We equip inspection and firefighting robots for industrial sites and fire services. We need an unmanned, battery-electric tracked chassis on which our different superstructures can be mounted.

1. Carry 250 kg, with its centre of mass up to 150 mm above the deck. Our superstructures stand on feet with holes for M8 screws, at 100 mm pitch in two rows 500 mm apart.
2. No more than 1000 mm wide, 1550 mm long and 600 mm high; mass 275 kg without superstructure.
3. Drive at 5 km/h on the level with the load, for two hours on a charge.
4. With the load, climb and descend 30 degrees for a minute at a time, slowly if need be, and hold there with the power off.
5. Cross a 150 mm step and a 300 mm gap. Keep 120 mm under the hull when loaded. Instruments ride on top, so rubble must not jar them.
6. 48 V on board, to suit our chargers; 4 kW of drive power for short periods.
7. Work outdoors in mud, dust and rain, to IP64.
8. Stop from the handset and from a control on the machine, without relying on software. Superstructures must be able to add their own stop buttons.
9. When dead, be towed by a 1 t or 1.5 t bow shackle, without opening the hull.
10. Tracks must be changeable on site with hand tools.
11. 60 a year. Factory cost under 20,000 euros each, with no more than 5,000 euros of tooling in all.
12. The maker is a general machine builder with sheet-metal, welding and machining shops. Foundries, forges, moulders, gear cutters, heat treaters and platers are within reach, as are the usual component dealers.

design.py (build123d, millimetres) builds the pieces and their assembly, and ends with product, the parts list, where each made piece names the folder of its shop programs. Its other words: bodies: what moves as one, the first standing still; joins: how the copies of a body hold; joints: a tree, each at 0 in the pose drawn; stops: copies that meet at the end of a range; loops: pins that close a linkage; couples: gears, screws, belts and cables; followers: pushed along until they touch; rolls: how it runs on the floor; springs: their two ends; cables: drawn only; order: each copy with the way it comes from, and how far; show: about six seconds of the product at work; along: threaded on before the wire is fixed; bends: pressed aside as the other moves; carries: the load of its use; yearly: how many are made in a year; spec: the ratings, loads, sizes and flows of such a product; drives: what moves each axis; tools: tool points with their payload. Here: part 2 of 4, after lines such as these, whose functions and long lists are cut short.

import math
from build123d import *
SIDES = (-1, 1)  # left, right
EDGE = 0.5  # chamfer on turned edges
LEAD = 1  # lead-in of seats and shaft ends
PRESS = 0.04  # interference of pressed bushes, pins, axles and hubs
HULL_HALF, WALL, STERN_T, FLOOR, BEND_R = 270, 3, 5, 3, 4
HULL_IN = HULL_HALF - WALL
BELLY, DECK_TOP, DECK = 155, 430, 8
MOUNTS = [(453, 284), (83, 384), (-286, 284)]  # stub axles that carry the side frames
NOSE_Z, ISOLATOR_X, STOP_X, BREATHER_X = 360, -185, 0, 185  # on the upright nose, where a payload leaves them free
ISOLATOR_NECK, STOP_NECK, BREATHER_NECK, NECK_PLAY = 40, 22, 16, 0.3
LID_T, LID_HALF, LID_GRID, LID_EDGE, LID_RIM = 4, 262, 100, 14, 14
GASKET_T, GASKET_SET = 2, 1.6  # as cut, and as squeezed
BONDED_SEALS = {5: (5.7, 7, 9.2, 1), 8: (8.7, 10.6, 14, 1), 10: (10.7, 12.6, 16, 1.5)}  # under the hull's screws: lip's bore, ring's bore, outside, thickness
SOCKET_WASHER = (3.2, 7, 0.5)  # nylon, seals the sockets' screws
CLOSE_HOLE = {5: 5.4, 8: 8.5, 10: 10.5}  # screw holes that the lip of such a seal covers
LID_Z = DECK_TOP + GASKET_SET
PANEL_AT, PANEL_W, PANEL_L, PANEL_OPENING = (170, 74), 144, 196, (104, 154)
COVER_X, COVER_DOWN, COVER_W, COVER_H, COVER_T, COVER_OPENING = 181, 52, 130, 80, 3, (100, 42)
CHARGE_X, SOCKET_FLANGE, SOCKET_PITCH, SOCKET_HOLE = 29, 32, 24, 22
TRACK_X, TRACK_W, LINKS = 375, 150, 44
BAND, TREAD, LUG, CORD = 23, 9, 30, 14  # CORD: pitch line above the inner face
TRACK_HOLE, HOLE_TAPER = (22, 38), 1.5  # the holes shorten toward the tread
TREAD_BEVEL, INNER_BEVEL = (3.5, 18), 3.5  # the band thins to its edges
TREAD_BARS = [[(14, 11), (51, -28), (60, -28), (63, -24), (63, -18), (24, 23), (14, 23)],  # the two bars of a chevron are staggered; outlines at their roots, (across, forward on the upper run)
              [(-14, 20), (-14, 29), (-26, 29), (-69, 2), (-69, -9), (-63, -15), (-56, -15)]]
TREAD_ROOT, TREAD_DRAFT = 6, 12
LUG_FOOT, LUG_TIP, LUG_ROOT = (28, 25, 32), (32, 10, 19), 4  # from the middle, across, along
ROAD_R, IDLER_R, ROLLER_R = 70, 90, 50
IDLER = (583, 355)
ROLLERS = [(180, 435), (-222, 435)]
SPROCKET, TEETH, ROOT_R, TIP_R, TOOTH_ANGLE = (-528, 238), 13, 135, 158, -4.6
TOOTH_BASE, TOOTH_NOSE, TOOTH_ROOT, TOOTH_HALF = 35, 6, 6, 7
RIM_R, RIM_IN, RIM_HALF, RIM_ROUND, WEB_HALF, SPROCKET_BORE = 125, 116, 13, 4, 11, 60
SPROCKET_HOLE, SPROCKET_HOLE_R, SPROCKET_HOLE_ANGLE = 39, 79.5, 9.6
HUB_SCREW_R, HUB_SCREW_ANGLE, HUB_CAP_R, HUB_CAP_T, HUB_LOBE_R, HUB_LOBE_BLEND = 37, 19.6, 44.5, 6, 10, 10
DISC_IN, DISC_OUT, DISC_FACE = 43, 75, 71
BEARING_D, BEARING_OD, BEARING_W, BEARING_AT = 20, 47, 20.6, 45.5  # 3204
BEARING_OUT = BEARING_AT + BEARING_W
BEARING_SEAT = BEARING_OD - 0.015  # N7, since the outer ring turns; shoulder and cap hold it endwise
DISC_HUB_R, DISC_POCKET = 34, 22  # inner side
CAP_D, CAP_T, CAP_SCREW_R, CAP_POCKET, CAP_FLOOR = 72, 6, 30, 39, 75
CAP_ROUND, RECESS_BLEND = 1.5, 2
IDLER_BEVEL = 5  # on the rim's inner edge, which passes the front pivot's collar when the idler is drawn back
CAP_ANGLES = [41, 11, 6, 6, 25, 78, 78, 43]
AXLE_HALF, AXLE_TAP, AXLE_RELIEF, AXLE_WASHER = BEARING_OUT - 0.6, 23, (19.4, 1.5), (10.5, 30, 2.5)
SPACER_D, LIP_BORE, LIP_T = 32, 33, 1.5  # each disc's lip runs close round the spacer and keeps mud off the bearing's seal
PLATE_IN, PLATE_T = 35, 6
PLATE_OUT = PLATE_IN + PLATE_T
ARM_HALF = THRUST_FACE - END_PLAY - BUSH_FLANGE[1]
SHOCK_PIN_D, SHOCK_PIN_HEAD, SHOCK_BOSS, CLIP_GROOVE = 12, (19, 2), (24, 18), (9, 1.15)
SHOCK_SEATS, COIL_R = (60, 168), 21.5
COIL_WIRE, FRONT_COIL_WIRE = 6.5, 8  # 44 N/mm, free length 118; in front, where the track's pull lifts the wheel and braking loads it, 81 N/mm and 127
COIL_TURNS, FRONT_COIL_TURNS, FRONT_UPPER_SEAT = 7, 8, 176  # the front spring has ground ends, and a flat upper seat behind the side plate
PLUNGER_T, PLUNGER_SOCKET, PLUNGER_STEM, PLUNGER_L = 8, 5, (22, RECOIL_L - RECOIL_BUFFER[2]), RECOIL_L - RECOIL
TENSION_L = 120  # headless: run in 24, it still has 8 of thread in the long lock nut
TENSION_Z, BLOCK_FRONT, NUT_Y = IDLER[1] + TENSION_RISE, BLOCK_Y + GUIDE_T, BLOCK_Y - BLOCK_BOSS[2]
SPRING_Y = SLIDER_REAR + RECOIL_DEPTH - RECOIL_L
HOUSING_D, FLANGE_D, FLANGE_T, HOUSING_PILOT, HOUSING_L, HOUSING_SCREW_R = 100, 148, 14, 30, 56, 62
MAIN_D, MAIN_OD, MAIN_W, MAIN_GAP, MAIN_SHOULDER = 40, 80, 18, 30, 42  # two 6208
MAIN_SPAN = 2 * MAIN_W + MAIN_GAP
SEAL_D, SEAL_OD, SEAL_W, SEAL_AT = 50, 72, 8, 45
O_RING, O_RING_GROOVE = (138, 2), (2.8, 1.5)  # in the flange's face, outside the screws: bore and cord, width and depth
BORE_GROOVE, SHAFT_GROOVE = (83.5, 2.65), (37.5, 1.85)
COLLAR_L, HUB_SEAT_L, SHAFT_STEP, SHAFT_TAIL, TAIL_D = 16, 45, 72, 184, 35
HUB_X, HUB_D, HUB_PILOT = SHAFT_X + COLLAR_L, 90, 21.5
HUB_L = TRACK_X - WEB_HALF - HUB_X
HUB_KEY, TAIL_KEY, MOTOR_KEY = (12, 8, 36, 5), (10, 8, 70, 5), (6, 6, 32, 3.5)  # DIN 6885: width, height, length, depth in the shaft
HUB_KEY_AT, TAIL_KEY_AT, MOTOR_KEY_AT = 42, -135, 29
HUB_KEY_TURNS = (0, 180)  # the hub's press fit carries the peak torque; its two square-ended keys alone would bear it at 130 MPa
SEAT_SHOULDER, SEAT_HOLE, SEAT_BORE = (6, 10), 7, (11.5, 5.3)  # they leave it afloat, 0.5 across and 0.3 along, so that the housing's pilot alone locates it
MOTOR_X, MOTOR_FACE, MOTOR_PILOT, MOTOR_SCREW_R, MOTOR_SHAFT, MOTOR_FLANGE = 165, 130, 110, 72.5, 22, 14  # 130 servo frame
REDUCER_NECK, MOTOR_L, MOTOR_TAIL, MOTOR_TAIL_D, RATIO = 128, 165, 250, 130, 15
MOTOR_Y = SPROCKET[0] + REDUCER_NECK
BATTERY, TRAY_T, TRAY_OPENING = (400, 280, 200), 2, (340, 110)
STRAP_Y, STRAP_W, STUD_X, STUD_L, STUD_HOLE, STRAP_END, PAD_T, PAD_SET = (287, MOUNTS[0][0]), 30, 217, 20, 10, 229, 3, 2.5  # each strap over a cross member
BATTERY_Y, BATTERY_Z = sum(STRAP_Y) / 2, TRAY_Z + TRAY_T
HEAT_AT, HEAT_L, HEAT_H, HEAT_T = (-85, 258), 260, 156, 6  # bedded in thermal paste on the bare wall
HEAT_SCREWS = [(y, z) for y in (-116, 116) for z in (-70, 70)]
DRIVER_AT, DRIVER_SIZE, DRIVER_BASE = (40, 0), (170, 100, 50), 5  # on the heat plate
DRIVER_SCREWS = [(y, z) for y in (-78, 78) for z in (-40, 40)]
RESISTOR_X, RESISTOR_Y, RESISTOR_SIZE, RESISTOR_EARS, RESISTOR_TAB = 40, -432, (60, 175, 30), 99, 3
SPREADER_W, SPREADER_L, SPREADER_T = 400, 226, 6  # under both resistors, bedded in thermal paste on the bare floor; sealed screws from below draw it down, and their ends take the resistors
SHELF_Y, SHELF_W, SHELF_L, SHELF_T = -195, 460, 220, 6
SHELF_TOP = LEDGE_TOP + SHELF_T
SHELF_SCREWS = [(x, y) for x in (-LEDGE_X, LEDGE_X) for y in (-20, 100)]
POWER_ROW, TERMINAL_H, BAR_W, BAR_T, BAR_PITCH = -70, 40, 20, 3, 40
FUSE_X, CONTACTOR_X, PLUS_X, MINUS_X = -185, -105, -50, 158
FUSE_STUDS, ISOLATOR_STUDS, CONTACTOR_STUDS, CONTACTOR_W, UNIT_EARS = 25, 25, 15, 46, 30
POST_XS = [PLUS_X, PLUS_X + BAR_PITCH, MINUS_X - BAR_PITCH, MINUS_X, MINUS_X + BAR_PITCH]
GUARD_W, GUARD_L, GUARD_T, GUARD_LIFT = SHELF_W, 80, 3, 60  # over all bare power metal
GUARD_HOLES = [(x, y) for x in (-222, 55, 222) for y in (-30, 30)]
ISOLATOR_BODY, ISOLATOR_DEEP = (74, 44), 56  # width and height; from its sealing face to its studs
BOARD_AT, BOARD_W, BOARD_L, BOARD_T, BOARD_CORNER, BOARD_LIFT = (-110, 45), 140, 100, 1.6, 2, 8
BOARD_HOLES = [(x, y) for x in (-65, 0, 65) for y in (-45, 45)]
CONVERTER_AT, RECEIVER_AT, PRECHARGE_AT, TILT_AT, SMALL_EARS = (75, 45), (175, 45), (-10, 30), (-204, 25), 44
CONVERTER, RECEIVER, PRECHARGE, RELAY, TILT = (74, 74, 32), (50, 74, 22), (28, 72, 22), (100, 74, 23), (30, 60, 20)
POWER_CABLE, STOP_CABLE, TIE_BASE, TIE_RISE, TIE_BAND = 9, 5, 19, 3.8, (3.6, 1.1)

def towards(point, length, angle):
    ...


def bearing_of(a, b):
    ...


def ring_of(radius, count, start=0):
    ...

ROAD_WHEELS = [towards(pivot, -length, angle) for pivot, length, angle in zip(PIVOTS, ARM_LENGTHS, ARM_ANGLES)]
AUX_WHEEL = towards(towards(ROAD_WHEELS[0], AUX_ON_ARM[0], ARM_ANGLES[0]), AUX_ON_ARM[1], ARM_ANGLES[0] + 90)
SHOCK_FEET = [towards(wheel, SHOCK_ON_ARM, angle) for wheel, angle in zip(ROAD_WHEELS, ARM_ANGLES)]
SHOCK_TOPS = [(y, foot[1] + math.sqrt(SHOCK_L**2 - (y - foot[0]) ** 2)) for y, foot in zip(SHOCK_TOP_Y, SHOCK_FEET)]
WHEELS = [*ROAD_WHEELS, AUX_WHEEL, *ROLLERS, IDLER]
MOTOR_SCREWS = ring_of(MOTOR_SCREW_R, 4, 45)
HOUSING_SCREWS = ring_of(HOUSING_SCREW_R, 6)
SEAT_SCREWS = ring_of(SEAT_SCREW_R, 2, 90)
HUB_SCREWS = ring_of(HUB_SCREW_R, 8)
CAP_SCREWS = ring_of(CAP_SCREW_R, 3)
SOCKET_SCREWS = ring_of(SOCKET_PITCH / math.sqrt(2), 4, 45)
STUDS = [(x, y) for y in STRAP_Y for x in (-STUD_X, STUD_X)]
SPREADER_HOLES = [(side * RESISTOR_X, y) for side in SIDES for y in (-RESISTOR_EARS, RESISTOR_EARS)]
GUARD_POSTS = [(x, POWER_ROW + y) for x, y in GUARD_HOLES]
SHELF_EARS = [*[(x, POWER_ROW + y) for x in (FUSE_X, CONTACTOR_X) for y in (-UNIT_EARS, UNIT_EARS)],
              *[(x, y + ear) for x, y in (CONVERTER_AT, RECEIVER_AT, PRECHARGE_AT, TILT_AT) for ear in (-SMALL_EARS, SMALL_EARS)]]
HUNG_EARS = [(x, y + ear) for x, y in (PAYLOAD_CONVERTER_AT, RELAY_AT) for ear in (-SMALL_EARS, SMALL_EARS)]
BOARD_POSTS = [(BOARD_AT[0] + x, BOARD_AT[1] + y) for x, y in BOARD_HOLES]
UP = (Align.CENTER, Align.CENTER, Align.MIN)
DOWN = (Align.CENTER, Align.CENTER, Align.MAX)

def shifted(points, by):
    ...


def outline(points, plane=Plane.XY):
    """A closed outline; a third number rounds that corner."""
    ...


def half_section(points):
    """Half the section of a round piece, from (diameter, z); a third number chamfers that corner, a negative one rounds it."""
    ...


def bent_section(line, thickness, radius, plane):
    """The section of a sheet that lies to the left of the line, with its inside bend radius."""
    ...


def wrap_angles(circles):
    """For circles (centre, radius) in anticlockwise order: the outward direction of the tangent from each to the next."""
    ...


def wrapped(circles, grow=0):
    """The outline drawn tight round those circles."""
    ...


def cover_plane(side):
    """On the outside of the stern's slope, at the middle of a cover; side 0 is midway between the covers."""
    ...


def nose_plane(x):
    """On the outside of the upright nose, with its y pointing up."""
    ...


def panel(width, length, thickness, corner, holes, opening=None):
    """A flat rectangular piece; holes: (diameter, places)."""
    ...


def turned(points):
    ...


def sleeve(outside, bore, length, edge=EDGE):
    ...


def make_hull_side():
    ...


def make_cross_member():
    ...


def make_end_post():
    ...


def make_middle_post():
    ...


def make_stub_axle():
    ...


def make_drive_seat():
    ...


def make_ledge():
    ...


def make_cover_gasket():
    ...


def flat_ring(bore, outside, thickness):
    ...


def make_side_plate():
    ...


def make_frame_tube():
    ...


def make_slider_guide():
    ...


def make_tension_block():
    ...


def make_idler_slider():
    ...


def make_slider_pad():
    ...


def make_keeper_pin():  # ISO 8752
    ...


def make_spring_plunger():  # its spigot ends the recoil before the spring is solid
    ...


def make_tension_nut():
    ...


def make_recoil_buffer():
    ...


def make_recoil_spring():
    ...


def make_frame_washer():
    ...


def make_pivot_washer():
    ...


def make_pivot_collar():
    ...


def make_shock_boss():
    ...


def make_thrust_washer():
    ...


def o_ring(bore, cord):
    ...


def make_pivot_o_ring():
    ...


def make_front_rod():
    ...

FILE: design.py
def coil_spring(wire, turns, seat, ground=0):
    """Closed and narrower at both ends, where a turn and a half don't work; ground is what is taken off each end."""
    length, steps, closed = seat - SHOCK_SEATS[0], 12, 0.75
    rise = length - wire + 2 * ground
    end_rise = closed * (wire + 2)
    points = []
    for k in range(turns * steps + 1):
        t = k / steps
        z = end_rise * (min(t, closed) + max(t - turns + closed, 0)) / closed + (rise - 2 * end_rise) * min(max(t - closed, 0) / (turns - 2 * closed), 1)
        points.append((*towards((0, 0), COIL_R - 0.9 * (max(1.5 - t, 0) + max(t - turns + 2.5, 0)), 360 * t), wire / 2 - ground + z))
    with BuildPart() as spring:
        with BuildLine() as coil:
            Spline(*points)
        with BuildSketch(Plane(coil.line @ 0, z_dir=coil.line % 0)):
            Circle(wire / 2)
        sweep(is_frenet=True)
        if ground:
            Cylinder(COIL_R + wire, length, align=UP, mode=Mode.INTERSECT)
    return spring.part


def make_shock_spring():
    return coil_spring(COIL_WIRE, COIL_TURNS, SHOCK_SEATS[1])


def make_front_spring():
    return coil_spring(FRONT_COIL_WIRE, FRONT_COIL_TURNS, FRONT_UPPER_SEAT, FRONT_COIL_WIRE / 2)


# ---------------------------------------------------------------- wheels

CAP_TAP = 9


def disc_section(radius, rim, bevel):
    recess = 2 * (radius - rim)
    return [(LIP_BORE, DISC_IN), (2 * radius, DISC_IN, bevel), (2 * radius, DISC_OUT, LEAD), (recess + 3, DISC_OUT), (recess, DISC_FACE, -RECESS_BLEND),
            (BEARING_SEAT, DISC_FACE, LEAD), (BEARING_SEAT, BEARING_AT), (BEARING_OD - 6, BEARING_AT), (BEARING_OD - 6, DISC_IN + LIP_T), (LIP_BORE, DISC_IN + LIP_T)]


def disc(radius, rim, pocket, bevel=LEAD):
    with BuildPart() as wheel:
        revolve(half_section(disc_section(radius, rim, bevel)), Axis.Z)
        with Locations(*[(*p, DISC_FACE) for p in CAP_SCREWS]):
            Hole(3 / 2, CAP_TAP)
        if pocket:
            with BuildSketch(Plane.XY.offset(DISC_IN)):
                Circle(radius - rim)
                Circle(DISC_HUB_R, mode=Mode.SUBTRACT)
            extrude(amount=pocket, mode=Mode.SUBTRACT)
    return wheel.part


WHEEL_RIM, ROLLER_RIM = 14, 11


def make_road_wheel():
    return disc(ROAD_R, WHEEL_RIM, DISC_POCKET)


def make_idler_wheel():
    return disc(IDLER_R, WHEEL_RIM, DISC_POCKET, IDLER_BEVEL)


def make_roller_wheel():
    return disc(ROLLER_R, ROLLER_RIM, 0)


def make_wheel_cap():
    spigot, reach, pocket = BEARING_SEAT - 0.1, BEARING_OUT - DISC_FACE, CAP_FLOOR - DISC_FACE
    with BuildPart() as cap:
        revolve(half_section([(0, pocket), (CAP_POCKET, pocket), (CAP_POCKET, reach), (spigot, reach, EDGE), (spigot, 0), (CAP_D, 0), (CAP_D, CAP_T, -CAP_ROUND), (0, CAP_T)]), Axis.Z)
        with Locations(*CAP_SCREWS):
            Hole(3.4 / 2)
    return cap.part


WHEEL_CARRIER, ROLLER_CARRIER = (ARM_HALF, 16), (PLATE_OUT, PLATE_T)  # half the width of what carries an axle, and how far the axle is pressed into it


def axle(half, pressed):
    """Its collar stops it on the carrier's inboard face; a screw in each end clamps that side's inner ring."""
    h, seat, land, (root, width) = AXLE_HALF, BEARING_D - 0.02, BEARING_D + PRESS, AXLE_RELIEF
    return turned([(0, AXLE_TAP - h), (10, AXLE_TAP - h), (10, -h, EDGE), (seat, -h, LEAD), (seat, -BEARING_AT), (SPACER_D, -BEARING_AT, EDGE), (SPACER_D, -half, EDGE),
                   (root, -half), (root, width - half), (land, width - half), (land, pressed - half - 0.5), (seat, pressed - half), (seat, h, LEAD), (10, h, EDGE),
                   (10, h - AXLE_TAP), (0, h - AXLE_TAP)])


def make_wheel_axle():
    return axle(*WHEEL_CARRIER)


def make_roller_axle():
    return axle(*ROLLER_CARRIER)


def make_wheel_spacer():
    return sleeve(SPACER_D, BEARING_D + 0.2, BEARING_AT - ARM_HALF)


def make_roller_spacer():
    return sleeve(SPACER_D, BEARING_D + 0.2, BEARING_AT - PLATE_OUT)


def make_roller_tube():
    return sleeve(SPACER_D, BEARING_D + 0.2, 2 * PLATE_IN)


def inner_ring(bore, outside, width):
    return sleeve(bore + 0.3 * (outside - bore), bore, width, 0.6)


def outer_ring(bore, outside, width):
    land, web = outside - 0.3 * (outside - bore), bore + 0.3 * (outside - bore) + 0.1
    return turned([(web, 0.6), (land, 0.6), (land, 0), (outside, 0, 0.6), (outside, width, 0.6), (land, width), (land, width - 0.6), (web, width - 0.6)])


def make_wheel_bearing_inner():
    return inner_ring(BEARING_D, BEARING_OD, BEARING_W)


def make_wheel_bearing_outer():
    return outer_ring(BEARING_D, BEARING_OD, BEARING_W)


def make_axle_washer():
    return flat_ring(*AXLE_WASHER)


# ---------------------------------------------------------------- track

TRACK_RUN = [(SPROCKET, ROOT_R), (ROAD_WHEELS[3], ROAD_R), (ROAD_WHEELS[0], ROAD_R), (AUX_WHEEL, ROLLER_R), (IDLER, IDLER_R), *[(p, ROLLER_R) for p in ROLLERS]]


def link_places():
    """Each link on the track's inner face, and its outward direction; the first sits on a sprocket tooth."""
    ways, runs = wrap_angles(TRACK_RUN), []
    for k, (centre, radius) in enumerate(TRACK_RUN):
        following, next_radius = TRACK_RUN[(k + 1) % len(TRACK_RUN)]
        runs.append((math.radians((ways[k] - ways[k - 1]) % 360) * (radius + CORD), centre, radius, ways[k - 1], True))
        runs.append((math.dist(towards(centre, radius, ways[k]), towards(following, next_radius, ways[k])), centre, radius, ways[k], False))
    total = sum(run[0] for run in runs)
    first = math.radians((TOOTH_ANGLE + 7 * 360 / TEETH - ways[-1]) % 360) * (ROOT_R + CORD)
    places = []
    for link in range(LINKS):
        along = (first + link * total / LINKS) % total
        for length, centre, radius, way, curved in runs:
            if along <= length:
                way += math.degrees(along / (radius + CORD)) * curved
                places.append((towards(towards(centre, radius, way), 0 if curved else along, way + 90), way))
                break
            along -= length
    return places


def make_track():
    half, links = TRACK_W / 2, [Plane((*p, 0), x_dir=(0, 0, 1), z_dir=(*towards((0, 0), 1, way), 0)) for p, way in link_places()]
    with BuildPart() as chevron:  # y points forward on the upper run
        for bar in TREAD_BARS:
            extrude(outline(bar, Plane.XY.offset(BAND - TREAD_ROOT)), TREAD + TREAD_ROOT, taper=TREAD_DRAFT)
    with BuildPart() as lugs:
        for way in (-1, 1):
            for (middle, *size), z in ((LUG_FOOT, LUG_ROOT), (LUG_TIP, -LUG)):
                with BuildSketch(Plane((way * middle, 0, z))):
                    Rectangle(*size)
            loft()
    with BuildPart() as window:
        for z, shorter in ((-LUG_ROOT, 0), (BAND + 1, 2 * HOLE_TAPER)):
            with BuildSketch(Plane.XY.offset(z)):
                Rectangle(TRACK_HOLE[0], TRACK_HOLE[1] - shorter)
        loft()
    with BuildPart() as track:
        with BuildSketch():
            add(wrapped(TRACK_RUN, BAND))
            add(wrapped(TRACK_RUN), mode=Mode.SUBTRACT)
        extrude(amount=half, both=True)
        for end in (0, -1):
            edge_face = track.faces().sort_by(Axis.Z)[end]
            chamfer(edge_face.outer_wire().edges(), *TREAD_BEVEL, reference=edge_face)
            chamfer(track.faces().sort_by(Axis.Z)[end].inner_wires()[0].edges(), INNER_BEVEL)
        with Locations(*links):
            add(chevron.part)
            add(lugs.part)
            add(window.part, mode=Mode.SUBTRACT)
    return track.part


# ---------------------------------------------------------------- drive

def sprocket_section():
    side = [(SPROCKET_BORE, WEB_HALF, LEAD), (2 * RIM_IN - 4, WEB_HALF), (2 * RIM_IN, RIM_HALF), (2 * RIM_R, RIM_HALF, -RIM_ROUND), (2 * RIM_R, TOOTH_HALF), (2 * TIP_R + 2, TOOTH_HALF)]
    return [*side, *[(d, -z, *edge) for d, z, *edge in side[::-1]]]


def tooth_outline():
    """Straight flanks from the root circle to a round nose."""
    foot, nose = towards((0, 0), ROOT_R, math.degrees(math.asin(TOOTH_BASE / 2 / ROOT_R))), (TIP_R - TOOTH_NOSE, 0)
    touch = towards(nose, TOOTH_NOSE, bearing_of(nose, foot) - math.degrees(math.acos(TOOTH_NOSE / math.dist(nose, foot))))
    with BuildSketch() as tooth:
        with BuildLine():
            Polyline(touch, foot, (foot[0], -foot[1]), (touch[0], -touch[1]))
            ThreePointArc(touch, (TIP_R, 0), (touch[0], -touch[1]))
        make_face()
    with BuildSketch() as wheel:
        Circle(ROOT_R)
        with PolarLocations(0, TEETH):
            add(tooth.sketch)
        fillet(wheel.vertices().filter_by(lambda v: abs(math.hypot(v.X, v.Y) - ROOT_R) < 0.01), TOOTH_ROOT)
    return wheel.sketch


SPROCKET_HOLES = ring_of(SPROCKET_HOLE_R, 6, SPROCKET_HOLE_ANGLE)
SPROCKET_SCREWS = ring_of(HUB_SCREW_R, 8, HUB_SCREW_ANGLE)


def make_sprocket():
    with BuildPart() as sprocket:
        revolve(half_section(sprocket_section()), Axis.Z)
        extrude(tooth_outline(), RIM_HALF + 1, both=True, mode=Mode.INTERSECT)
        with Locations(*SPROCKET_HOLES):
            Hole(SPROCKET_HOLE / 2)
        with Locations(*SPROCKET_SCREWS):
            Hole(8.5 / 2)
    return sprocket.part


def make_hub_cap():
    with BuildPart() as cap:
        with BuildSketch() as shape:
            Circle(HUB_CAP_R)
            with Locations(*HUB_SCREWS):
                Circle(HUB_LOBE_R)
            fillet(shape.vertices().filter_by(lambda v: abs(math.hypot(v.X, v.Y) - HUB_CAP_R) < 0.01), HUB_LOBE_BLEND)
        extrude(amount=HUB_CAP_T)
        Hole(11 / 2)
        with Locations(*HUB_SCREWS):
            Hole(8.5 / 2)
    return cap.part


def keyway_top(diameter, key):
    """From the axis to the floor of a hub's keyway."""
    return diameter / 2 - key[3] + key[1] + 0.3


def make_sprocket_hub():
    pilot, end = SPROCKET_BORE - 0.04, HUB_L + HUB_PILOT
    with BuildPart() as hub:
        revolve(half_section([(MAIN_D, 0, LEAD), (HUB_D, 0, LEAD), (HUB_D, HUB_L, EDGE), (pilot, HUB_L), (pilot, end, LEAD), (MAIN_D, end, LEAD)]), Axis.Z)
        with Locations(*HUB_SCREWS):
            Hole(8 / 2)
        Box(2 * keyway_top(MAIN_D, HUB_KEY), HUB_KEY[0], end, align=UP, mode=Mode.SUBTRACT)
    return hub.part


def key_plane(diameter, key, at, turn=0):
    """On the floor of a shaft's keyseat, which faces +x if it isn't turned."""
    return Plane((*towards((0, 0), diameter / 2 - key[3], turn), at), x_dir=(0, 0, 1), z_dir=(*towards((0, 0), 1, turn), 0))


SHAFT_END, SHAFT_TAP, MAIN_SEAT, HUB_SEAT, KEYED_PLAY = COLLAR_L + HUB_SEAT_L, 27, MAIN_D + 0.01, MAIN_D + PRESS, 0.06
HUB_KEYS, REDUCER_KEY = [(MAIN_D, HUB_KEY, HUB_KEY_AT, turn) for turn in HUB_KEY_TURNS], (TAIL_D, TAIL_KEY, TAIL_KEY_AT, 0)
KEYSEATS = [*[(key, HUB_KEY[2] + HUB_KEY[0]) for key in HUB_KEYS], (REDUCER_KEY, TAIL_KEY[2])]  # and their lengths over the round ends


def shaft_section(stock=0):
    """stock: what is left for grinding on the diameters of bearing seat, seal land and hub seat."""
    seat, land, hub, tail, (root, width) = MAIN_SEAT + stock, SEAL_D + stock, HUB_SEAT + stock, TAIL_D - KEYED_PLAY, SHAFT_GROOVE
    return [(0, -SHAFT_TAIL), (tail, -SHAFT_TAIL, LEAD), (tail, -SHAFT_STEP), (seat, -SHAFT_STEP, LEAD + stock / 2), (seat, -MAIN_SPAN - width), (root, -MAIN_SPAN - width),
            (root, -MAIN_SPAN), (seat, -MAIN_SPAN), (seat, 0), (land, 0, LEAD + stock / 2), (land, COLLAR_L, EDGE + stock / 2), (hub, COLLAR_L), (hub, SHAFT_END, LEAD + stock / 2),
            (10, SHAFT_END, EDGE), (10, SHAFT_END - SHAFT_TAP), (0, SHAFT_END - SHAFT_TAP)]


def make_output_shaft():
    with BuildPart() as shaft:
        revolve(half_section(shaft_section()), Axis.Z)
        for (diameter, key, at, turn), length in KEYSEATS:
            with BuildSketch(key_plane(diameter, key, at, turn)):
                SlotOverall(length, key[0])
            extrude(amount=key[1], mode=Mode.SUBTRACT)
    return shaft.part


def parallel_key(key):
    with BuildPart() as part:
        with BuildSketch():
            SlotOverall(key[2], key[0])
        extrude(amount=key[1])
    return part.part


def make_hub_key():
    width, height, length, depth = HUB_KEY
    with BuildPart() as key:
        Box(length, width, height, align=UP)
        chamfer(key.edges().filter_by(Axis.X), 0.4)
    return key.part


def make_reducer_key():
    return parallel_key(TAIL_KEY)


def make_motor_key():
    return parallel_key(MOTOR_KEY)


INNER_BEARING_AT = MAIN_SHOULDER - MAIN_SPAN


def make_output_housing(grooved=True):
    pilot, (width, depth), (groove, wide) = HOUSING_D - 0.04, O_RING_GROOVE, BORE_GROOVE
    with BuildPart() as housing:
        revolve(half_section([(MAIN_OD, -HOUSING_PILOT, LEAD), (pilot, -HOUSING_PILOT, LEAD), (pilot, 0),
                              (FLANGE_D, 0, EDGE), (FLANGE_D, FLANGE_T, LEAD), (HOUSING_D, FLANGE_T), (HOUSING_D, HOUSING_L, LEAD),
                              (SEAL_OD, HOUSING_L, LEAD), (SEAL_OD, SEAL_AT), (SEAL_OD - 4, SEAL_AT), (SEAL_OD - 4, MAIN_SHOULDER), (MAIN_OD, MAIN_SHOULDER),
                              (MAIN_OD, INNER_BEARING_AT), (groove, INNER_BEARING_AT), (groove, INNER_BEARING_AT - wide), (MAIN_OD, INNER_BEARING_AT - wide)]), Axis.Z)
        if grooved:
            with BuildSketch():
                Circle(O_RING[0] / 2 + width)
                Circle(O_RING[0] / 2, mode=Mode.SUBTRACT)
            extrude(amount=depth, mode=Mode.SUBTRACT)
        with Locations(*HOUSING_SCREWS):
            Hole(CLOSE_HOLE[10] / 2)
    return housing.part


def make_bearing_spacer():
    return sleeve(50, MAIN_D + 0.2, MAIN_GAP)


def make_housing_spacer():
    return sleeve(MAIN_OD - 0.2, 70, MAIN_GAP)


def make_output_bearing_inner():
    return inner_ring(MAIN_D, MAIN_OD, MAIN_W)


def make_output_bearing_outer():
    return outer_ring(MAIN_D, MAIN_OD, MAIN_W)


def make_shaft_seal():
    return turned([(SEAL_D + 3.5, SEAL_W), (SEAL_OD, SEAL_W, 0.7), (SEAL_OD, 0, 0.7), (SEAL_OD - 6, 0), (SEAL_OD - 6, 5.8), (SEAL_D + 5, 5.8), (SEAL_D + 5, 0.4),
                   (SEAL_D + 3.6, 0.4), (SEAL_D - 0.4, 2.2), (SEAL_D + 3.2, 5.8), (SEAL_D, 7.2), (SEAL_D, 7.7)])


def make_housing_o_ring():
    return o_ring(*O_RING)


def circlip(inside, outside, thickness, gap):
    with BuildPart() as clip:
        with BuildSketch():
            Circle(outside / 2)
            Circle(inside / 2, mode=Mode.SUBTRACT)
            with Locations((outside / 2, 0)):
                Rectangle(outside, gap, mode=Mode.SUBTRACT)
        extrude(amount=thickness)
    return clip.part


def make_bore_circlip():
    return circlip(MAIN_OD - 9, BORE_GROOVE[0], 2.5, 12)


def make_shaft_circlip():
    return circlip(SHAFT_GROOVE[0], MAIN_D + 6, 1.75, 4)


def make_pin_clip():
    return circlip(CLIP_GROOVE[0], 18.5, 1.1, 7.6)


# The reducer lies about its output axis z, the motor's axis is x.
REDUCER_FACE = HULL_IN - MOTOR_X
MOTOR_PLANE = Plane((REDUCER_NECK, 0, 0), x_dir=(0, 0, 1), z_dir=(-1, 0, 0))


def make_reducer_case():
    with BuildPart() as case:
        with BuildSketch():
            RectangleRounded(MOTOR_FACE, MOTOR_FACE, 16)
        extrude(amount=MOTOR_FACE / 2, both=True)
        Cylinder(HOUSING_D / 2 + 2, REDUCER_FACE, align=UP)
        with Locations((0, 0, REDUCER_FACE)):
            Cylinder(FLANGE_D / 2, 20, align=DOWN)
        with BuildSketch(MOTOR_PLANE):
            RectangleRounded(MOTOR_FACE, MOTOR_FACE, 8)
        extrude(amount=16)
        with Locations(MOTOR_PLANE):
            Cylinder(58, REDUCER_NECK - 60, align=UP)
            Cylinder(MOTOR_PILOT / 2, 6, align=UP, mode=Mode.SUBTRACT)
            Cylinder(20.05, REDUCER_NECK, align=UP, mode=Mode.SUBTRACT)
            with Locations((0, 0, 22)):
                Cylinder(48, 28, align=UP, mode=Mode.SUBTRACT)
            with Locations(*MOTOR_SCREWS):
                Cylinder(4, 16, align=UP, mode=Mode.SUBTRACT)
        Cylinder(59, 76, mode=Mode.SUBTRACT)
        with Locations((0, 0, REDUCER_FACE)):
            CounterSinkHole(HOUSING_D / 2, HOUSING_D / 2 + LEAD, 16, 90)
            Hole(25.05, REDUCER_FACE + 58)
            with Locations(*HOUSING_SCREWS):
                Hole(10 / 2, 20)
            with Locations(*SEAT_SCREWS):
                Hole(5 / 2, 14)
    return case.part


def make_reducer_output():  # the hollow shaft with its crown wheel
    with BuildPart() as output:
        revolve(half_section([(TAIL_D, -57), (50, -57), (50, -37.9), (62, -37.9), (62, -30), (50, -30), (50, 13.7), (76, 13.7), (112, 19.7), (112, 30), (62, 30), (62, 37.9),
                              (50, 37.9), (50, 85), (TAIL_D, 85, LEAD)]), Axis.Z)
        Box(keyway_top(TAIL_D, TAIL_KEY), TAIL_KEY[0], 200, align=(Align.MIN, Align.CENTER, Align.CENTER), mode=Mode.SUBTRACT)
    return output.part


def make_reducer_input():  # from the motor's face: coupling, planetary stage and pinion as one
    with BuildPart() as shaft:
        revolve(half_section([(MOTOR_SHAFT, 8, LEAD), (40, 8), (40, 22.1), (80, 22.1), (80, 49.9), (40, 49.9), (40, 68), (20, 68), (20, 73), (36.6, 73), (25.4, 90),
                              (0, 90), (0, 54), (MOTOR_SHAFT, 54)]), Axis.Z)
        Box(keyway_top(MOTOR_SHAFT, MOTOR_KEY), MOTOR_KEY[0], 54, align=(Align.MIN, Align.CENTER, Align.MIN), mode=Mode.SUBTRACT)
    return shaft.part


# The motor's face is z = 0, and its shaft points to +z. Its sockets open toward the tail: the angled power socket on the -x side, the others in the tail's end.
POWER_SOCKET, BRAKE_SOCKET, ENCODER_SOCKET = (-93, -95, 40), (-47, -MOTOR_TAIL - 12, 12), (-20, -MOTOR_TAIL - 12, 23)  # x, z of the mouth, thread
POWER_PLUG, BRAKE_PLUG, ENCODER_PLUG = (46, 100, 18), (15, 42, 8), (26, 52, 10)  # diameter, length, and how far it goes over its socket


def make_motor_case():
    with BuildPart() as case:
        with BuildSketch():
            RectangleRounded(MOTOR_FACE, MOTOR_FACE, 8)
            with Locations(*MOTOR_SCREWS):
                Circle(9 / 2, mode=Mode.SUBTRACT)
        extrude(amount=-MOTOR_FLANGE)
        with BuildSketch():
            RegularPolygon(63, 8, major_radius=False, rotation=22.5)
        extrude(amount=-MOTOR_L)
        revolve(half_section([(0, 5), (MOTOR_PILOT - 0.04, 5, LEAD), (MOTOR_PILOT - 0.04, 0), (122, 0), (122, 5 - MOTOR_L), (MOTOR_TAIL_D, 5 - MOTOR_L, 2),
                              (MOTOR_TAIL_D, -MOTOR_TAIL, -4), (0, -MOTOR_TAIL)]), Axis.Z)
        x, mouth, d = POWER_SOCKET
        with Locations(Plane((0, 0, mouth + 45), z_dir=(-1, 0, 0))):
            Cylinder(d / 2 + 2, d / 2 + 2 - x, align=UP)
        for (x, mouth, d), length in ((POWER_SOCKET, 45), (BRAKE_SOCKET, 12), (ENCODER_SOCKET, 12)):
            with Locations((x, 0, mouth)):
                Cylinder(d / 2, length, align=UP)
        revolve(half_section([(0, 5), (25.1, 5), (25.1, -16), (116, -16), (116, 12 - MOTOR_L), (25.1, 12 - MOTOR_L), (25.1, -MOTOR_L), (MOTOR_TAIL_D - 5, -MOTOR_L),
                              (MOTOR_TAIL_D - 5, 5 - MOTOR_TAIL), (0, 5 - MOTOR_TAIL)]), Axis.Z, mode=Mode.SUBTRACT)
    return case.part


def round_plug(socket, size):
    """From its socket's mouth toward -z, with the coupling nut over the socket's thread."""
    bore, (d, length, over) = socket[2], size
    return turned([(0, 0), (bore, 0), (bore, over), (d, over, EDGE), (d, -over, EDGE), (0.85 * d, -over), (0.85 * d, 2 * over - length), (0.55 * d, over - length), (0, over - length)])


def make_power_plug():
    return round_plug(POWER_SOCKET, POWER_PLUG)


def make_brake_plug():
    return round_plug(BRAKE_SOCKET, BRAKE_PLUG)


def make_encoder_plug():
    return round_plug(ENCODER_SOCKET, ENCODER_PLUG)


def make_motor_stator():  # laminations with their winding heads
    return turned([(72, -38), (78, -38), (78, -22, -4), (108, -22, -4), (108, -38), (116, -38), (116, -131), (108, -131), (108, -147, -4), (78, -147, -4), (78, -131), (72, -131)])


def make_motor_rotor():  # shaft, magnets and the brake's friction disc
    with BuildPart() as rotor:
        revolve(half_section([(0, 50), (MOTOR_SHAFT, 50, LEAD), (MOTOR_SHAFT, 5), (25, 5), (25, -38), (70.5, -38), (70.5, -131), (25, -131), (25, -MOTOR_L - 0.2),
                              (108, -MOTOR_L - 0.2), (108, -MOTOR_L - 8), (19, -MOTOR_L - 8), (19, -212), (9, -212), (9, -236), (0, -236)]), Axis.Z)
        with BuildSketch(key_plane(MOTOR_SHAFT, MOTOR_KEY, MOTOR_KEY_AT)):
            SlotOverall(MOTOR_KEY[2], MOTOR_KEY[0])
        extrude(amount=MOTOR_KEY[1], mode=Mode.SUBTRACT)
    return rotor.part


def make_motor_brake():  # coil body and armature, 24 N m, 24 V
    return turned([(112, -MOTOR_L), (124, -MOTOR_L), (124, -210, 1), (30, -210), (30, -MOTOR_L - 8.2), (112, -MOTOR_L - 8.2)])


def make_motor_encoder():  # 2500 lines, with Hall tracks
    return turned([(22, -210), (58, -210), (58, -213), (48, -213), (48, -241, 2), (0, -241), (0, -237), (9.1, -237), (9.1, -213), (22, -213)])


# ---------------------------------------------------------------- electrics

MAIN_PLUG, CHARGE_PLUG, CHARGE_PLUG_X = (56, 50, 24), (24, 30, 24), 120  # keyed plugs on top, between the straps


def make_battery():
    with BuildPart() as battery:
        Box(*BATTERY, align=UP)
        fillet(battery.edges().filter_by(Axis.Z), 8)
        for x, size in ((0, MAIN_PLUG), (CHARGE_PLUG_X, CHARGE_PLUG)):
            with Locations((x, 0, BATTERY[2])):
                Box(*size, align=UP)
    return battery.part


TRAY_HALF = BATTERY[1] / 2 + 4 + TRAY_T
TRAY_LINE = [(-TRAY_HALF, 20), (-TRAY_HALF, 0), (TRAY_HALF, 0), (TRAY_HALF, 20)]
STRAP_HALF, STRAP_H = BATTERY[0] / 2 + 1, BATTERY[2] + PAD_SET
STRAP_LINE = [(-STRAP_END, 0), (-STRAP_HALF, 0), (-STRAP_HALF, STRAP_H), (STRAP_HALF, STRAP_H), (STRAP_HALF, 0), (STRAP_END, 0)]


def make_battery_tray():
    with BuildPart() as tray:
        extrude(bent_section(TRAY_LINE, TRAY_T, TRAY_T, Plane.YZ), STRAP_END, both=True)
        with Locations(*shifted(STUDS, (0, -BATTERY_Y))):
            Hole(STUD_HOLE / 2)
        with BuildSketch():
            RectangleRounded(*TRAY_OPENING, 10)
        extrude(amount=TRAY_T, mode=Mode.SUBTRACT)
    return tray.part

def make_battery_strap():
    with BuildPart() as strap:
        extrude(bent_section(STRAP_LINE, TRAY_T, TRAY_T, Plane.XZ), STRAP_W / 2, both=True)
        with Locations((-STUD_X, 0), (STUD_X, 0)):
            Hole(STUD_HOLE / 2)
    return strap.part


def make_strap_pad():
    return panel(BATTERY[0] - 20, STRAP_W, PAD_T, 2, [])


def make_weld_stud():
    return turned([(0, 0), (9, 0), (9, 1), (8, 1), (8, STUD_L, 0.6), (0, STUD_L)])


def make_heat_plate():
    return panel(HEAT_L, HEAT_H, HEAT_T, 6, [(5, HEAT_SCREWS + shifted(DRIVER_SCREWS, DRIVER_AT))])


DRIVER_PORTS = {"plus": (55, 25), "minus": (55, -25), "motor": (20, 0), "encoder": (-12, 0), "resistor": (-35, 0), "bus": (-58, 0)}
DRIVER_PORT_Z = DRIVER_SIZE[2] + 6


def make_motor_driver():
    length, width, height = DRIVER_SIZE
    with BuildPart() as driver:
        add(panel(length, width, DRIVER_BASE, 4, [(5.5, DRIVER_SCREWS)]))
        Box(length - 28, width, height, align=UP)
        chamfer(driver.edges().group_by(Axis.Z)[-1], 2)
        for name, place in DRIVER_PORTS.items():
            with Locations(place):
                Box(*{"motor": (28, 56), "encoder": (14, 36), "resistor": (14, 30), "bus": (14, 24)}.get(name, (22, 22)), DRIVER_PORT_Z, align=UP)
    return driver.part


def make_brake_resistor():
    width, length, height = RESISTOR_SIZE
    with BuildPart() as resistor:
        Box(width, length, height, align=UP)
        chamfer(resistor.edges().group_by(Axis.Z)[-1].filter_by(Axis.Y), 4)
        add(panel(width - 12, 2 * RESISTOR_EARS + 24, RESISTOR_TAB, 4, [(STUD_HOLE, [(0, -RESISTOR_EARS), (0, RESISTOR_EARS)])]))
    return resistor.part


def make_heat_spreader():
    return panel(SPREADER_W, SPREADER_L, SPREADER_T, 6, [(8, SPREADER_HOLES)])


def make_control_tray():
    holes = [(6.6, SHELF_SCREWS), (6.6, [(x, POWER_ROW) for x in POST_XS]), (4, SHELF_EARS + HUNG_EARS + GUARD_POSTS), (3, BOARD_POSTS)]
    return panel(SHELF_W, SHELF_L, SHELF_T, 6, holes)


def make_terminal_guard():
    return panel(GUARD_W, GUARD_L, GUARD_T, 6, [(4.5, GUARD_HOLES)])


def power_unit(studs, width):
    """An insulating case with two fixing ears and two M8 studs."""
    with BuildPart() as unit:
        add(panel(16, 2 * UNIT_EARS + 12, 4, 4, [(4.5, [(0, -UNIT_EARS), (0, UNIT_EARS)])]))
        Box(2 * studs + 24, width, TERMINAL_H - 3, align=UP)
        fillet(unit.edges().filter_by(Axis.Z).group_by(SortBy.LENGTH)[-1], 5)
        with Locations((-studs, 0), (studs, 0)):
            Cylinder(9, TERMINAL_H, align=UP)
            Cylinder(4, TERMINAL_H + 17, align=UP)
    return unit.part


def make_fuse_holder():
    with BuildPart() as holder:
        add(power_unit(FUSE_STUDS, 34))
        Box(24, 20, TERMINAL_H + 8, align=UP)  # the fuse
    return holder.part


# The isolator seals against the inside of the nose with its face, z = 0; its neck points out along +z and its studs up along +y.
ISOLATOR_TOP, ISOLATOR_NECK_L, ISOLATOR_BACK = ISOLATOR_BODY[1] / 2 + 3, 14, ISOLATOR_DEEP + 14
ISOLATOR_POLES = [Plane((x, ISOLATOR_TOP, -ISOLATOR_DEEP), x_dir=(1, 0, 0), z_dir=(0, 1, 0)) for x in (-ISOLATOR_STUDS, ISOLATOR_STUDS)]


def make_isolator():
    with BuildPart() as isolator:
        with BuildSketch():
            RectangleRounded(*ISOLATOR_BODY, 2)
        extrude(amount=-ISOLATOR_BACK)
        revolve(half_section([(0, -6), (54, -6), (54, 0), (ISOLATOR_NECK, 0), (ISOLATOR_NECK, ISOLATOR_NECK_L, LEAD), (0, ISOLATOR_NECK_L)]), Axis.Z)
        with Locations(*ISOLATOR_POLES):
            with Locations((0, 2, 2)):
                Box(19.6, 24, 6, align=DOWN)
                Box(16.1, 24, 2, align=DOWN, mode=Mode.SUBTRACT)  # keeps the lug from turning
            Cylinder(4, 17, align=UP)
        with Locations((0, 0, ISOLATOR_NECK_L)):
            Hole(5.05, 20)
    return isolator.part


def make_isolator_knob():
    with BuildPart() as knob:
        Cylinder(5, 20, align=DOWN)
        Cylinder(18, 4, align=UP)
        with BuildSketch():
            SlotOverall(36, 9, rotation=90)
        extrude(amount=22)
    return knob.part


def make_isolator_hood():
    """Clipped over the studs, and open to the rear for the cables."""
    width, height, length, wall = ISOLATOR_BODY[0] - 4, 24, 52, 1.5
    with BuildPart() as hood:
        with Locations((0, ISOLATOR_BODY[1] / 2, 14 - ISOLATOR_DEEP)):
            Box(width + 2 * wall, height, length, align=(Align.CENTER, Align.MIN, Align.MAX))
            with Locations((0, 0, -wall)):
                Box(width, height - wall, length, align=(Align.CENTER, Align.MIN, Align.MAX), mode=Mode.SUBTRACT)
    return hood.part


def make_isolator_nut():
    return hexagon(46, 6, ISOLATOR_NECK)


def make_isolator_seal():
    return flat_ring(ISOLATOR_NECK, 50, PORT_SEAL)


# The emergency stop's collar seats on its seal at z = 0.
STOP_COLLAR, STOP_HEAD, STOP_RISE, STOP_TRAVEL, STOP_THREAD, STOP_DEEP, STOP_NUT_H, STOP_BLOCK = (29.5, 11), (40, 19), 39, 5, 13, 47, 6, (10, 38)


def make_stop_body():
    d, height = STOP_COLLAR
    floor = height - 4 - STOP_TRAVEL
    return turned([(0, -STOP_THREAD), (STOP_NECK, -STOP_THREAD, EDGE), (STOP_NECK, 0), (d, 0), (d, height, -1.2), (18.1, height), (18.1, height - 2), (20, height - 2), (20, floor), (0, floor)])


def make_stop_head():
    (d, height), foot = STOP_HEAD, STOP_COLLAR[1] - 4
    return turned([(0, foot), (19.9, foot), (19.9, foot + 2), (18, foot + 2), (18, STOP_RISE - height), (d, STOP_RISE - height, -1.5), (d, STOP_RISE, -height / 2), (0, STOP_RISE)])


def make_stop_nut():
    with BuildPart() as nut:
        add(flat_ring(STOP_NECK, 29, STOP_NUT_H))
        with PolarLocations(29 / 2, 12):
            Hole(1.45)
    return nut.part


def make_stop_contacts():
    width, length = STOP_BLOCK
    with BuildPart() as contacts:
        with BuildSketch(Plane.XY.offset(-STOP_THREAD)):
            RectangleRounded(STOP_COLLAR[0], STOP_COLLAR[0], 2)
        extrude(amount=-6)
        with Locations((0, 0, -STOP_DEEP)):
            with GridLocations(width, 0, 2, 1):
                Box(width - 0.3, length, STOP_DEEP - STOP_THREAD - 6, align=UP)
    return contacts.part


def make_stop_seal():
    return flat_ring(STOP_NECK, STOP_COLLAR[0], PORT_SEAL)


def make_breather():
    with BuildPart() as breather:
        add(hexagon(20, 4, 0))
        revolve(half_section([(10, -10), (BREATHER_NECK, -10, EDGE), (BREATHER_NECK, 4), (19, 4), (19, 8, -2), (0, 8), (0, 4), (10, 4)]), Axis.Z)
    return breather.part


def make_contactor():
    return power_unit(CONTACTOR_STUDS, CONTACTOR_W)


def make_terminal_post():
    return turned([(0, 12), (6, 12), (6, 0), (28, 0, 1), (28, 8), (20, 14), (20, TERMINAL_H - 12), (26, TERMINAL_H - 6), (26, TERMINAL_H, 1), (8, TERMINAL_H), (8, TERMINAL_H + 17, 0.6), (0, TERMINAL_H + 17)])


def copper_bar(holes):
    return panel((holes - 1) * BAR_PITCH + BAR_W + 2, BAR_W, BAR_T, 4, [(8.5, [((k - (holes - 1) / 2) * BAR_PITCH, 0) for k in range(holes)])])


def make_copper_link():
    return copper_bar(2)


def make_busbar():
    return copper_bar(3)


LUG_T, LUG_L, LUG_R = 2.5, 36, 5.5


def make_cable_lug():
    with BuildPart() as lug:
        with BuildSketch():
            with Locations((0, 4)):
                RectangleRounded(16, 26, 5)
            Circle(8.4 / 2, mode=Mode.SUBTRACT)
        extrude(amount=LUG_T)
        with Locations(Plane((0, 14, LUG_R), z_dir=(0, 1, 0))):
            Cylinder(LUG_R, LUG_L - 14, align=UP)
    return lug.part


def small_unit(width, length, height, corner):
    with BuildPart() as unit:
        add(panel(14, 2 * SMALL_EARS + 12, 4, 4, [(4.5, [(0, -SMALL_EARS), (0, SMALL_EARS)])]))
        with BuildSketch():
            RectangleRounded(width, length, corner)
        extrude(amount=height)
    return unit.part


def make_converter():
    with BuildPart() as converter:
        add(small_unit(*CONVERTER, 4))
        with Locations((0, 0, CONVERTER[2])):
            with GridLocations(8, 0, 8, 1):
                Box(4, CONVERTER[1], 4, align=DOWN, mode=Mode.SUBTRACT)
    return converter.part


def make_receiver():
    return small_unit(*RECEIVER, 5)


def make_precharge_unit():
    return small_unit(*PRECHARGE, 2)


def make_safety_relay():
    return small_unit(*RELAY, 2)


def make_tilt_sensor():
    return small_unit(*TILT, 3)


def tie_round(cable_d):
    """On its adhesive base, drawn tight round a cable that runs along y."""
    (width, thickness), off = TIE_BAND, TIE_RISE + cable_d / 2
    with BuildPart() as tie:
        with BuildSketch():
            RectangleRounded(TIE_BASE, TIE_BASE, 2)
        extrude(amount=TIE_RISE, taper=20)
        with BuildSketch(Plane.XZ):
            with Locations((0, off)):
                Circle(cable_d / 2 + thickness)
            with Locations((0, off + cable_d / 2 + 2)):
                Rectangle(5, 4)
        extrude(amount=width / 2, both=True)
        with Locations(Plane.XZ * Pos(0, off)):
            Hole(cable_d / 2 + 0.1)
    return tie.part


def make_cable_tie():
    return tie_round(POWER_CABLE)


def make_lead_tie():
    return tie_round(STOP_CABLE)


def make_control_board():
    return panel(BOARD_W, BOARD_L, BOARD_T, BOARD_CORNER, [(3.2, BOARD_HOLES)])


def pillar(flats, height, screw, depth):
    """With a stud of 6 below, and tapped so deep above."""
    with BuildPart() as standoff:
        with BuildSketch():
            RegularPolygon(flats / 2, 6, major_radius=False)
        extrude(amount=height)
        Cylinder(screw / 2, 6, align=DOWN)
        with Locations((0, 0, height)):
            Hole(screw / 2, depth)
    return standoff.part


def make_board_standoff():
    return pillar(5.5, BOARD_LIFT, 3, 6)


def make_guard_pillar():
    return pillar(8, GUARD_LIFT, 4, 10)


def hexagon(flats, height, bore):
    with BuildPart() as part:
        with BuildSketch():
            RegularPolygon(flats / 2, 6, major_radius=False)
        extrude(amount=height)
        corner, rise = flats / math.cos(math.pi / 6), 0.06 * flats
        revolve(half_section([(bore, 0), (flats - 0.1, 0), (corner + 0.2, rise), (corner + 0.2, height - rise), (flats - 0.1, height), (bore, height)]), Axis.Z, mode=Mode.INTERSECT)
    return part.part


PORT_BACK, BUTTON_BACK, AERIAL_BACK, SOCKET_BACK, SOCKET_T = 15, 26, 12, 18, 4
PORT_SEAL, PORT_SET = 1.5, 1.2  # as bought, and as squeezed


PORT_FACE, PORT_DEPTH = 4, 8


def m12_socket(poles):
    with BuildPart() as socket:
        add(hexagon(20, PORT_FACE, 0))
        revolve(half_section([(0, -PORT_BACK), (16, -PORT_BACK, EDGE), (16, 0), (0, 0)]), Axis.Z)
        with BuildSketch(Plane.XY.offset(PORT_FACE)):
            Circle(6)
            Circle(4.2, mode=Mode.SUBTRACT)
            with Locations(*poles):
                Circle(0.5)
        extrude(amount=-PORT_DEPTH - 1, mode=Mode.SUBTRACT)
    return socket.part


def make_deck_socket():  # M12, A-coded
    return m12_socket([*ring_of(2.75, 4, 45), (0, 0)])


def make_tow_socket():  # M12, T-coded, so that no data lead fits it
    return m12_socket(ring_of(2.75, 4, 45))


def make_socket_cap():  # M12
    return turned([(0, EDGE), (8.8, EDGE), (8.8, -PORT_DEPTH), (12, -PORT_DEPTH, EDGE), (12, 0), (16, 0), (16, 3, EDGE), (0, 3)])


def make_port_seal():
    return flat_ring(16, 20, PORT_SEAL)


def make_aerial_seal():
    return flat_ring(6.35, 9, PORT_SEAL)


def make_socket_gasket():
    return panel(SOCKET_FLANGE, SOCKET_FLANGE, GASKET_T, 4, [(3.2, SOCKET_SCREWS), (SOCKET_HOLE, [(0, 0)])])


def make_socket_nut():
    return hexagon(19, 3, 16)


def make_button_nut():
    return hexagon(19, 3, 16)


def make_button_body():
    return turned([(0, -BUTTON_BACK), (15, -BUTTON_BACK), (15, -15), (16, -15), (16, 0), (20, 0), (20, 4, 1), (12.1, 4), (12.1, -4), (13.5, -4), (13.5, -8.5), (0, -8.5)])


def make_button_plunger():
    return turned([(0, -6), (13.4, -6), (13.4, -4), (12, -4), (12, 7, -1), (0, 7)])


def make_loop_socket():  # M12, B-coded
    return turned([(0, -PORT_BACK), (16, -PORT_BACK, EDGE), (16, 0), (20, 0), (20, PORT_FACE, 1), (12, PORT_FACE), (12, PORT_FACE - PORT_DEPTH - 1), (0, PORT_FACE - PORT_DEPTH - 1)])


def make_loop_plug():  # bridges the loop, until a payload's own stop buttons are plugged in there
    return turned([(0, -PORT_DEPTH), (12, -PORT_DEPTH, EDGE), (12, 0), (15, 0), (15, 4, -1), (0, 4)])


def make_aerial_socket():  # SMA, thread 1/4-36
    with BuildPart() as socket:
        revolve(half_section([(0, -AERIAL_BACK), (6.35, -AERIAL_BACK), (6.35, 11, 0.4), (4.6, 11), (4.6, 9), (0, 9)]), Axis.Z)
        with Locations((0, 0, -LID_T - PORT_SET - 2)):
            add(hexagon(8, 2, 0))
    return socket.part


def make_aerial_nut():
    return hexagon(8, 1.8, 6.35)


def flanged_socket(height):
    with BuildPart() as socket:
        add(panel(SOCKET_FLANGE, SOCKET_FLANGE, SOCKET_T, 4, [(3.2, SOCKET_SCREWS)]))
        revolve(half_section([(0, -SOCKET_BACK), (SOCKET_HOLE - 0.4, -SOCKET_BACK, LEAD), (SOCKET_HOLE - 0.4, 0), (26, 0), (26, height, 1), (0, height)]), Axis.Z)
        with Locations(*[(*p, height) for p in ring_of(6, 3, 90)]):
            Hole(1.6, 10)
    return socket.part


def make_charging_socket():
    return flanged_socket(18.5)


def make_payload_socket():
    return flanged_socket(6)


# ---------------------------------------------------------------- standard screws and nuts

def screw(head, d, length, key, top, depth):
    """head: its half section, from the shank round to the axis."""
    with BuildPart() as part:
        revolve(half_section([(0, -length), (d, -length, min(0.12 * d, 0.6)), *head]), Axis.Z)
        with BuildSketch(Plane.XY.offset(top)):
            RegularPolygon(key / 2, 6, major_radius=False)
        extrude(amount=-depth, mode=Mode.SUBTRACT)
    return part.part


def cap_screw(d, length):  # ISO 4762
    head, key = {3: (5.5, 2.5), 4: (7, 3), 5: (8.5, 4), 6: (10, 5), 8: (13, 6), 10: (16, 8)}[d]
    return screw([(d, 0), (head, 0), (head, d, d / 10), (0, d)], d, length, key, d, 0.55 * d)


def button_screw(d, length):  # ISO 7380
    head, height, key = {3: (5.7, 1.65, 2), 5: (9.5, 2.75, 3), 8: (14, 4.4, 5), 10: (17.5, 5.5, 6)}[d]
    return screw([(d, 0), (head, 0), (head, 0.65 * height, -0.45 * height), (0.42 * head, height), (0, height)], d, length, key, height, 0.6 * height)


def countersunk_screw(d, length):  # ISO 10642
    return screw([(d, -0.62 * d), (2.24 * d, 0), (0, 0)], d, length, {6: 4, 12: 8}[d], 0, 0.4 * d)


def make_flange_nut():  # DIN 6923 M8
    d, flats, flange = 8, 13, 17.9
    with BuildPart() as nut:
        add(hexagon(flats, d, d))
        revolve(half_section([(d, 0), (flange, 0), (flange, 0.15 * d), (flats - 1, 0.3 * d), (d, 0.3 * d)]), Axis.Z)
    return nut.part


def make_tension_screw():  # ISO 4026
    return screw([(16, 0, 0.6), (0, 0)], 16, TENSION_L, 8, 0, 10)


def make_end_washer():
    return flat_ring(10.5, 20, 2)


def make_lid_screw():
    return cap_screw(8, 16)


def make_panel_screw():
    return cap_screw(5, 16)


def make_cover_screw():
    return button_screw(5, 12)


def make_socket_screw():
    return button_screw(3, 10)


def make_cap_screw():
    return button_screw(3, 12)


def make_pivot_screw():
    return countersunk_screw(6, 16)


def make_frame_screw():
    return countersunk_screw(12, 30)


def make_seat_screw():  # ISO 7379, from the end of its shoulder
    (d, shoulder), size, length, (neck, neck_l), (head, height) = SEAT_SHOULDER, 5, 9.5, (3.86, 2.4), (10, 4.5)
    top = shoulder + height
    return screw([(size, -neck_l), (neck, -neck_l), (neck, 0), (d, 0), (d, shoulder), (head, shoulder), (head, top, 0.4), (0, top)], size, length, 3, top, 2.4)


def make_slider_screw():
    return cap_screw(6, 10)


def make_axle_screw():
    return button_screw(10, 20)


def make_housing_screw():
    return cap_screw(10, 45)


def make_hub_screw():
    return cap_screw(8, 45)


def make_end_screw():
    return button_screw(10, 30)


def make_motor_screw():
    return cap_screw(8, 30)


def make_floor_screw():
    return button_screw(8, 25)


def make_driver_screw():
    return cap_screw(5, 10)


def make_tray_screw():
    return cap_screw(6, 16)


def make_unit_screw():
    return cap_screw(4, 10)


def make_board_screw():
    return cap_screw(3, 6)


# ---------------------------------------------------------------- places

def across(x, point=(0, 0), way=1, turn=0):
    """At that place of the side elevation, with the piece's z along way * x and its x turned up from forward."""
    return Location(Plane((x, *point), x_dir=(0, *towards((0, 0), 1, turn)), z_dir=(way, 0, 0)))


def on_track(side, offset, point, way=1, turn=0):
    """offset: from the middle of that track, along way * x."""
    return across(side * TRACK_X + way * offset, point, way, turn)


def on_drive(side, x, turn=0):
    return across(side * x, SPROCKET, side, turn)


def on_motor(side):
    return Location(Plane((side * MOTOR_X, MOTOR_Y, SPROCKET[1]), x_dir=(side, 0, 0), z_dir=(0, -1, 0)))


def on_shock(side, k):
    return Location(Plane((side * TRACK_X, *SHOCK_FEET[k]), x_dir=(1, 0, 0), z_dir=(0, *towards((0, 0), 1, bearing_of(SHOCK_FEET[k], SHOCK_TOPS[k])))))


def on_tensioner(side, y, way=1):
    return Location(Plane((side * TRACK_X, y, TENSION_Z), x_dir=(1, 0, 0), z_dir=(0, way, 0)))


def under_floor(point, z=0):
    return Pos(*point, BELLY - z) * Rot(180, 0, 0)


def on_heat_plate(side):
    return across(side * HULL_IN, HEAT_AT, -side)


def on_shelf(point, z=0):
    return Pos(point[0], SHELF_Y + point[1], SHELF_TOP + z)


def under_shelf(point, z=0):
    return on_shelf(point, -SHELF_T - z) * Rot(180, 0, 0)


def on_panel(point, z=0):
    return Pos(PANEL_AT[0] + point[0], PANEL_AT[1] + point[1], LID_Z + LID_T + z)


def on_cover(side, point, z=0):
    return Location(cover_plane(side)) * Pos(*point, z)


def on_nose(x, z=0):
    return Location(nose_plane(x)) * Pos(0, 0, z)


def on_socket(side, socket):
    return on_motor(side) * Pos(socket[0], 0, socket[1])


ON_ISOLATOR = on_nose(ISOLATOR_X, -FLOOR - PORT_SET)
STOP_SEATS = [(on_nose(STOP_X), FLOOR), (on_cover(0, (0, 0)), STERN_T)]  # on nose and stern, and the hull's thickness there
ON_POLES = [ON_ISOLATOR * Location(pole) for pole in ISOLATOR_POLES]
HUB_TURN = TOOTH_ANGLE + HUB_SCREW_ANGLE
HUB_CAP_X = TRACK_X + WEB_HALF
COVER_TOP = GASKET_SET + COVER_T
SOCKET_TOP = GASKET_SET + SOCKET_T
SEAL_T = {3: SOCKET_WASHER[-1], **{size: seal[-1] for size, seal in BONDED_SEALS.items()}}
TENSION_TAIL = SPRING_Y - PLUNGER_T + PLUNGER_SOCKET - TENSION_L
ARMS = [(side, k) for side in SIDES for k in range(4)]
ARM_ENDS = [(side, k, way) for side, k in ARMS for way in SIDES]
AXLES = [(side, k) for side in SIDES for k in range(len(WHEELS))]
DISCS = [(side, k, way) for side, k in AXLES for way in SIDES]
WHEEL_KIND = 4 * ["Road wheel"] + 3 * ["Roller wheel"] + ["Idler wheel"]
ON_PLATES = (5, 6)  # the return rollers' axles pass through the side plates
STUBS = [(side, k) for side in SIDES for k in range(len(MOUNTS))]
LUGS = [(FUSE_X - FUSE_STUDS, 0), *[(x, BAR_T) for x in POST_XS]]  # place, and what lies under it
LINK_X = FUSE_X + FUSE_STUDS + BAR_PITCH / 2
TERMINAL_NUTS = [*[(x, under + LUG_T) for x, under in LUGS], *[(LINK_X + way * BAR_PITCH / 2, BAR_T) for way in SIDES], (CONTACTOR_X + CONTACTOR_STUDS, BAR_T)]


def on_disc(side, k, way, offset=0):
    return on_track(side, offset, WHEELS[k], way, CAP_ANGLES[k])


if __name__ == "__main__":
    hull_side, end_post, middle_post, stub_axle, drive_seat = make_hull_side(), make_end_post(), make_middle_post(), make_stub_axle(), make_drive_seat()
    cross_member, ledge, weld_stud, cover_gasket = make_cross_member(), make_ledge(), make_weld_stud(), make_cover_gasket()
    side_plate, frame_tube, slider_guide, tension_block = make_side_plate(), make_frame_tube(), make_slider_guide(), make_tension_block()
    pivot_collar, shock_boss, frame_washer, pivot_washer = make_pivot_collar(), make_shock_boss(), make_frame_washer(), make_pivot_washer()
    idler_slider, spring_plunger, recoil_spring = make_idler_slider(), make_spring_plunger(), make_recoil_spring()
    tension_screw, tension_nut, keeper_pin = make_tension_screw(), make_tension_nut(), make_keeper_pin()
    recoil_buffer, slider_pad, slider_screw = make_recoil_buffer(), make_slider_pad(), make_slider_screw()
    thrust_washer, pivot_o_ring, front_rod, front_spring = make_thrust_washer(), make_pivot_o_ring(), make_front_rod(), make_front_spring()
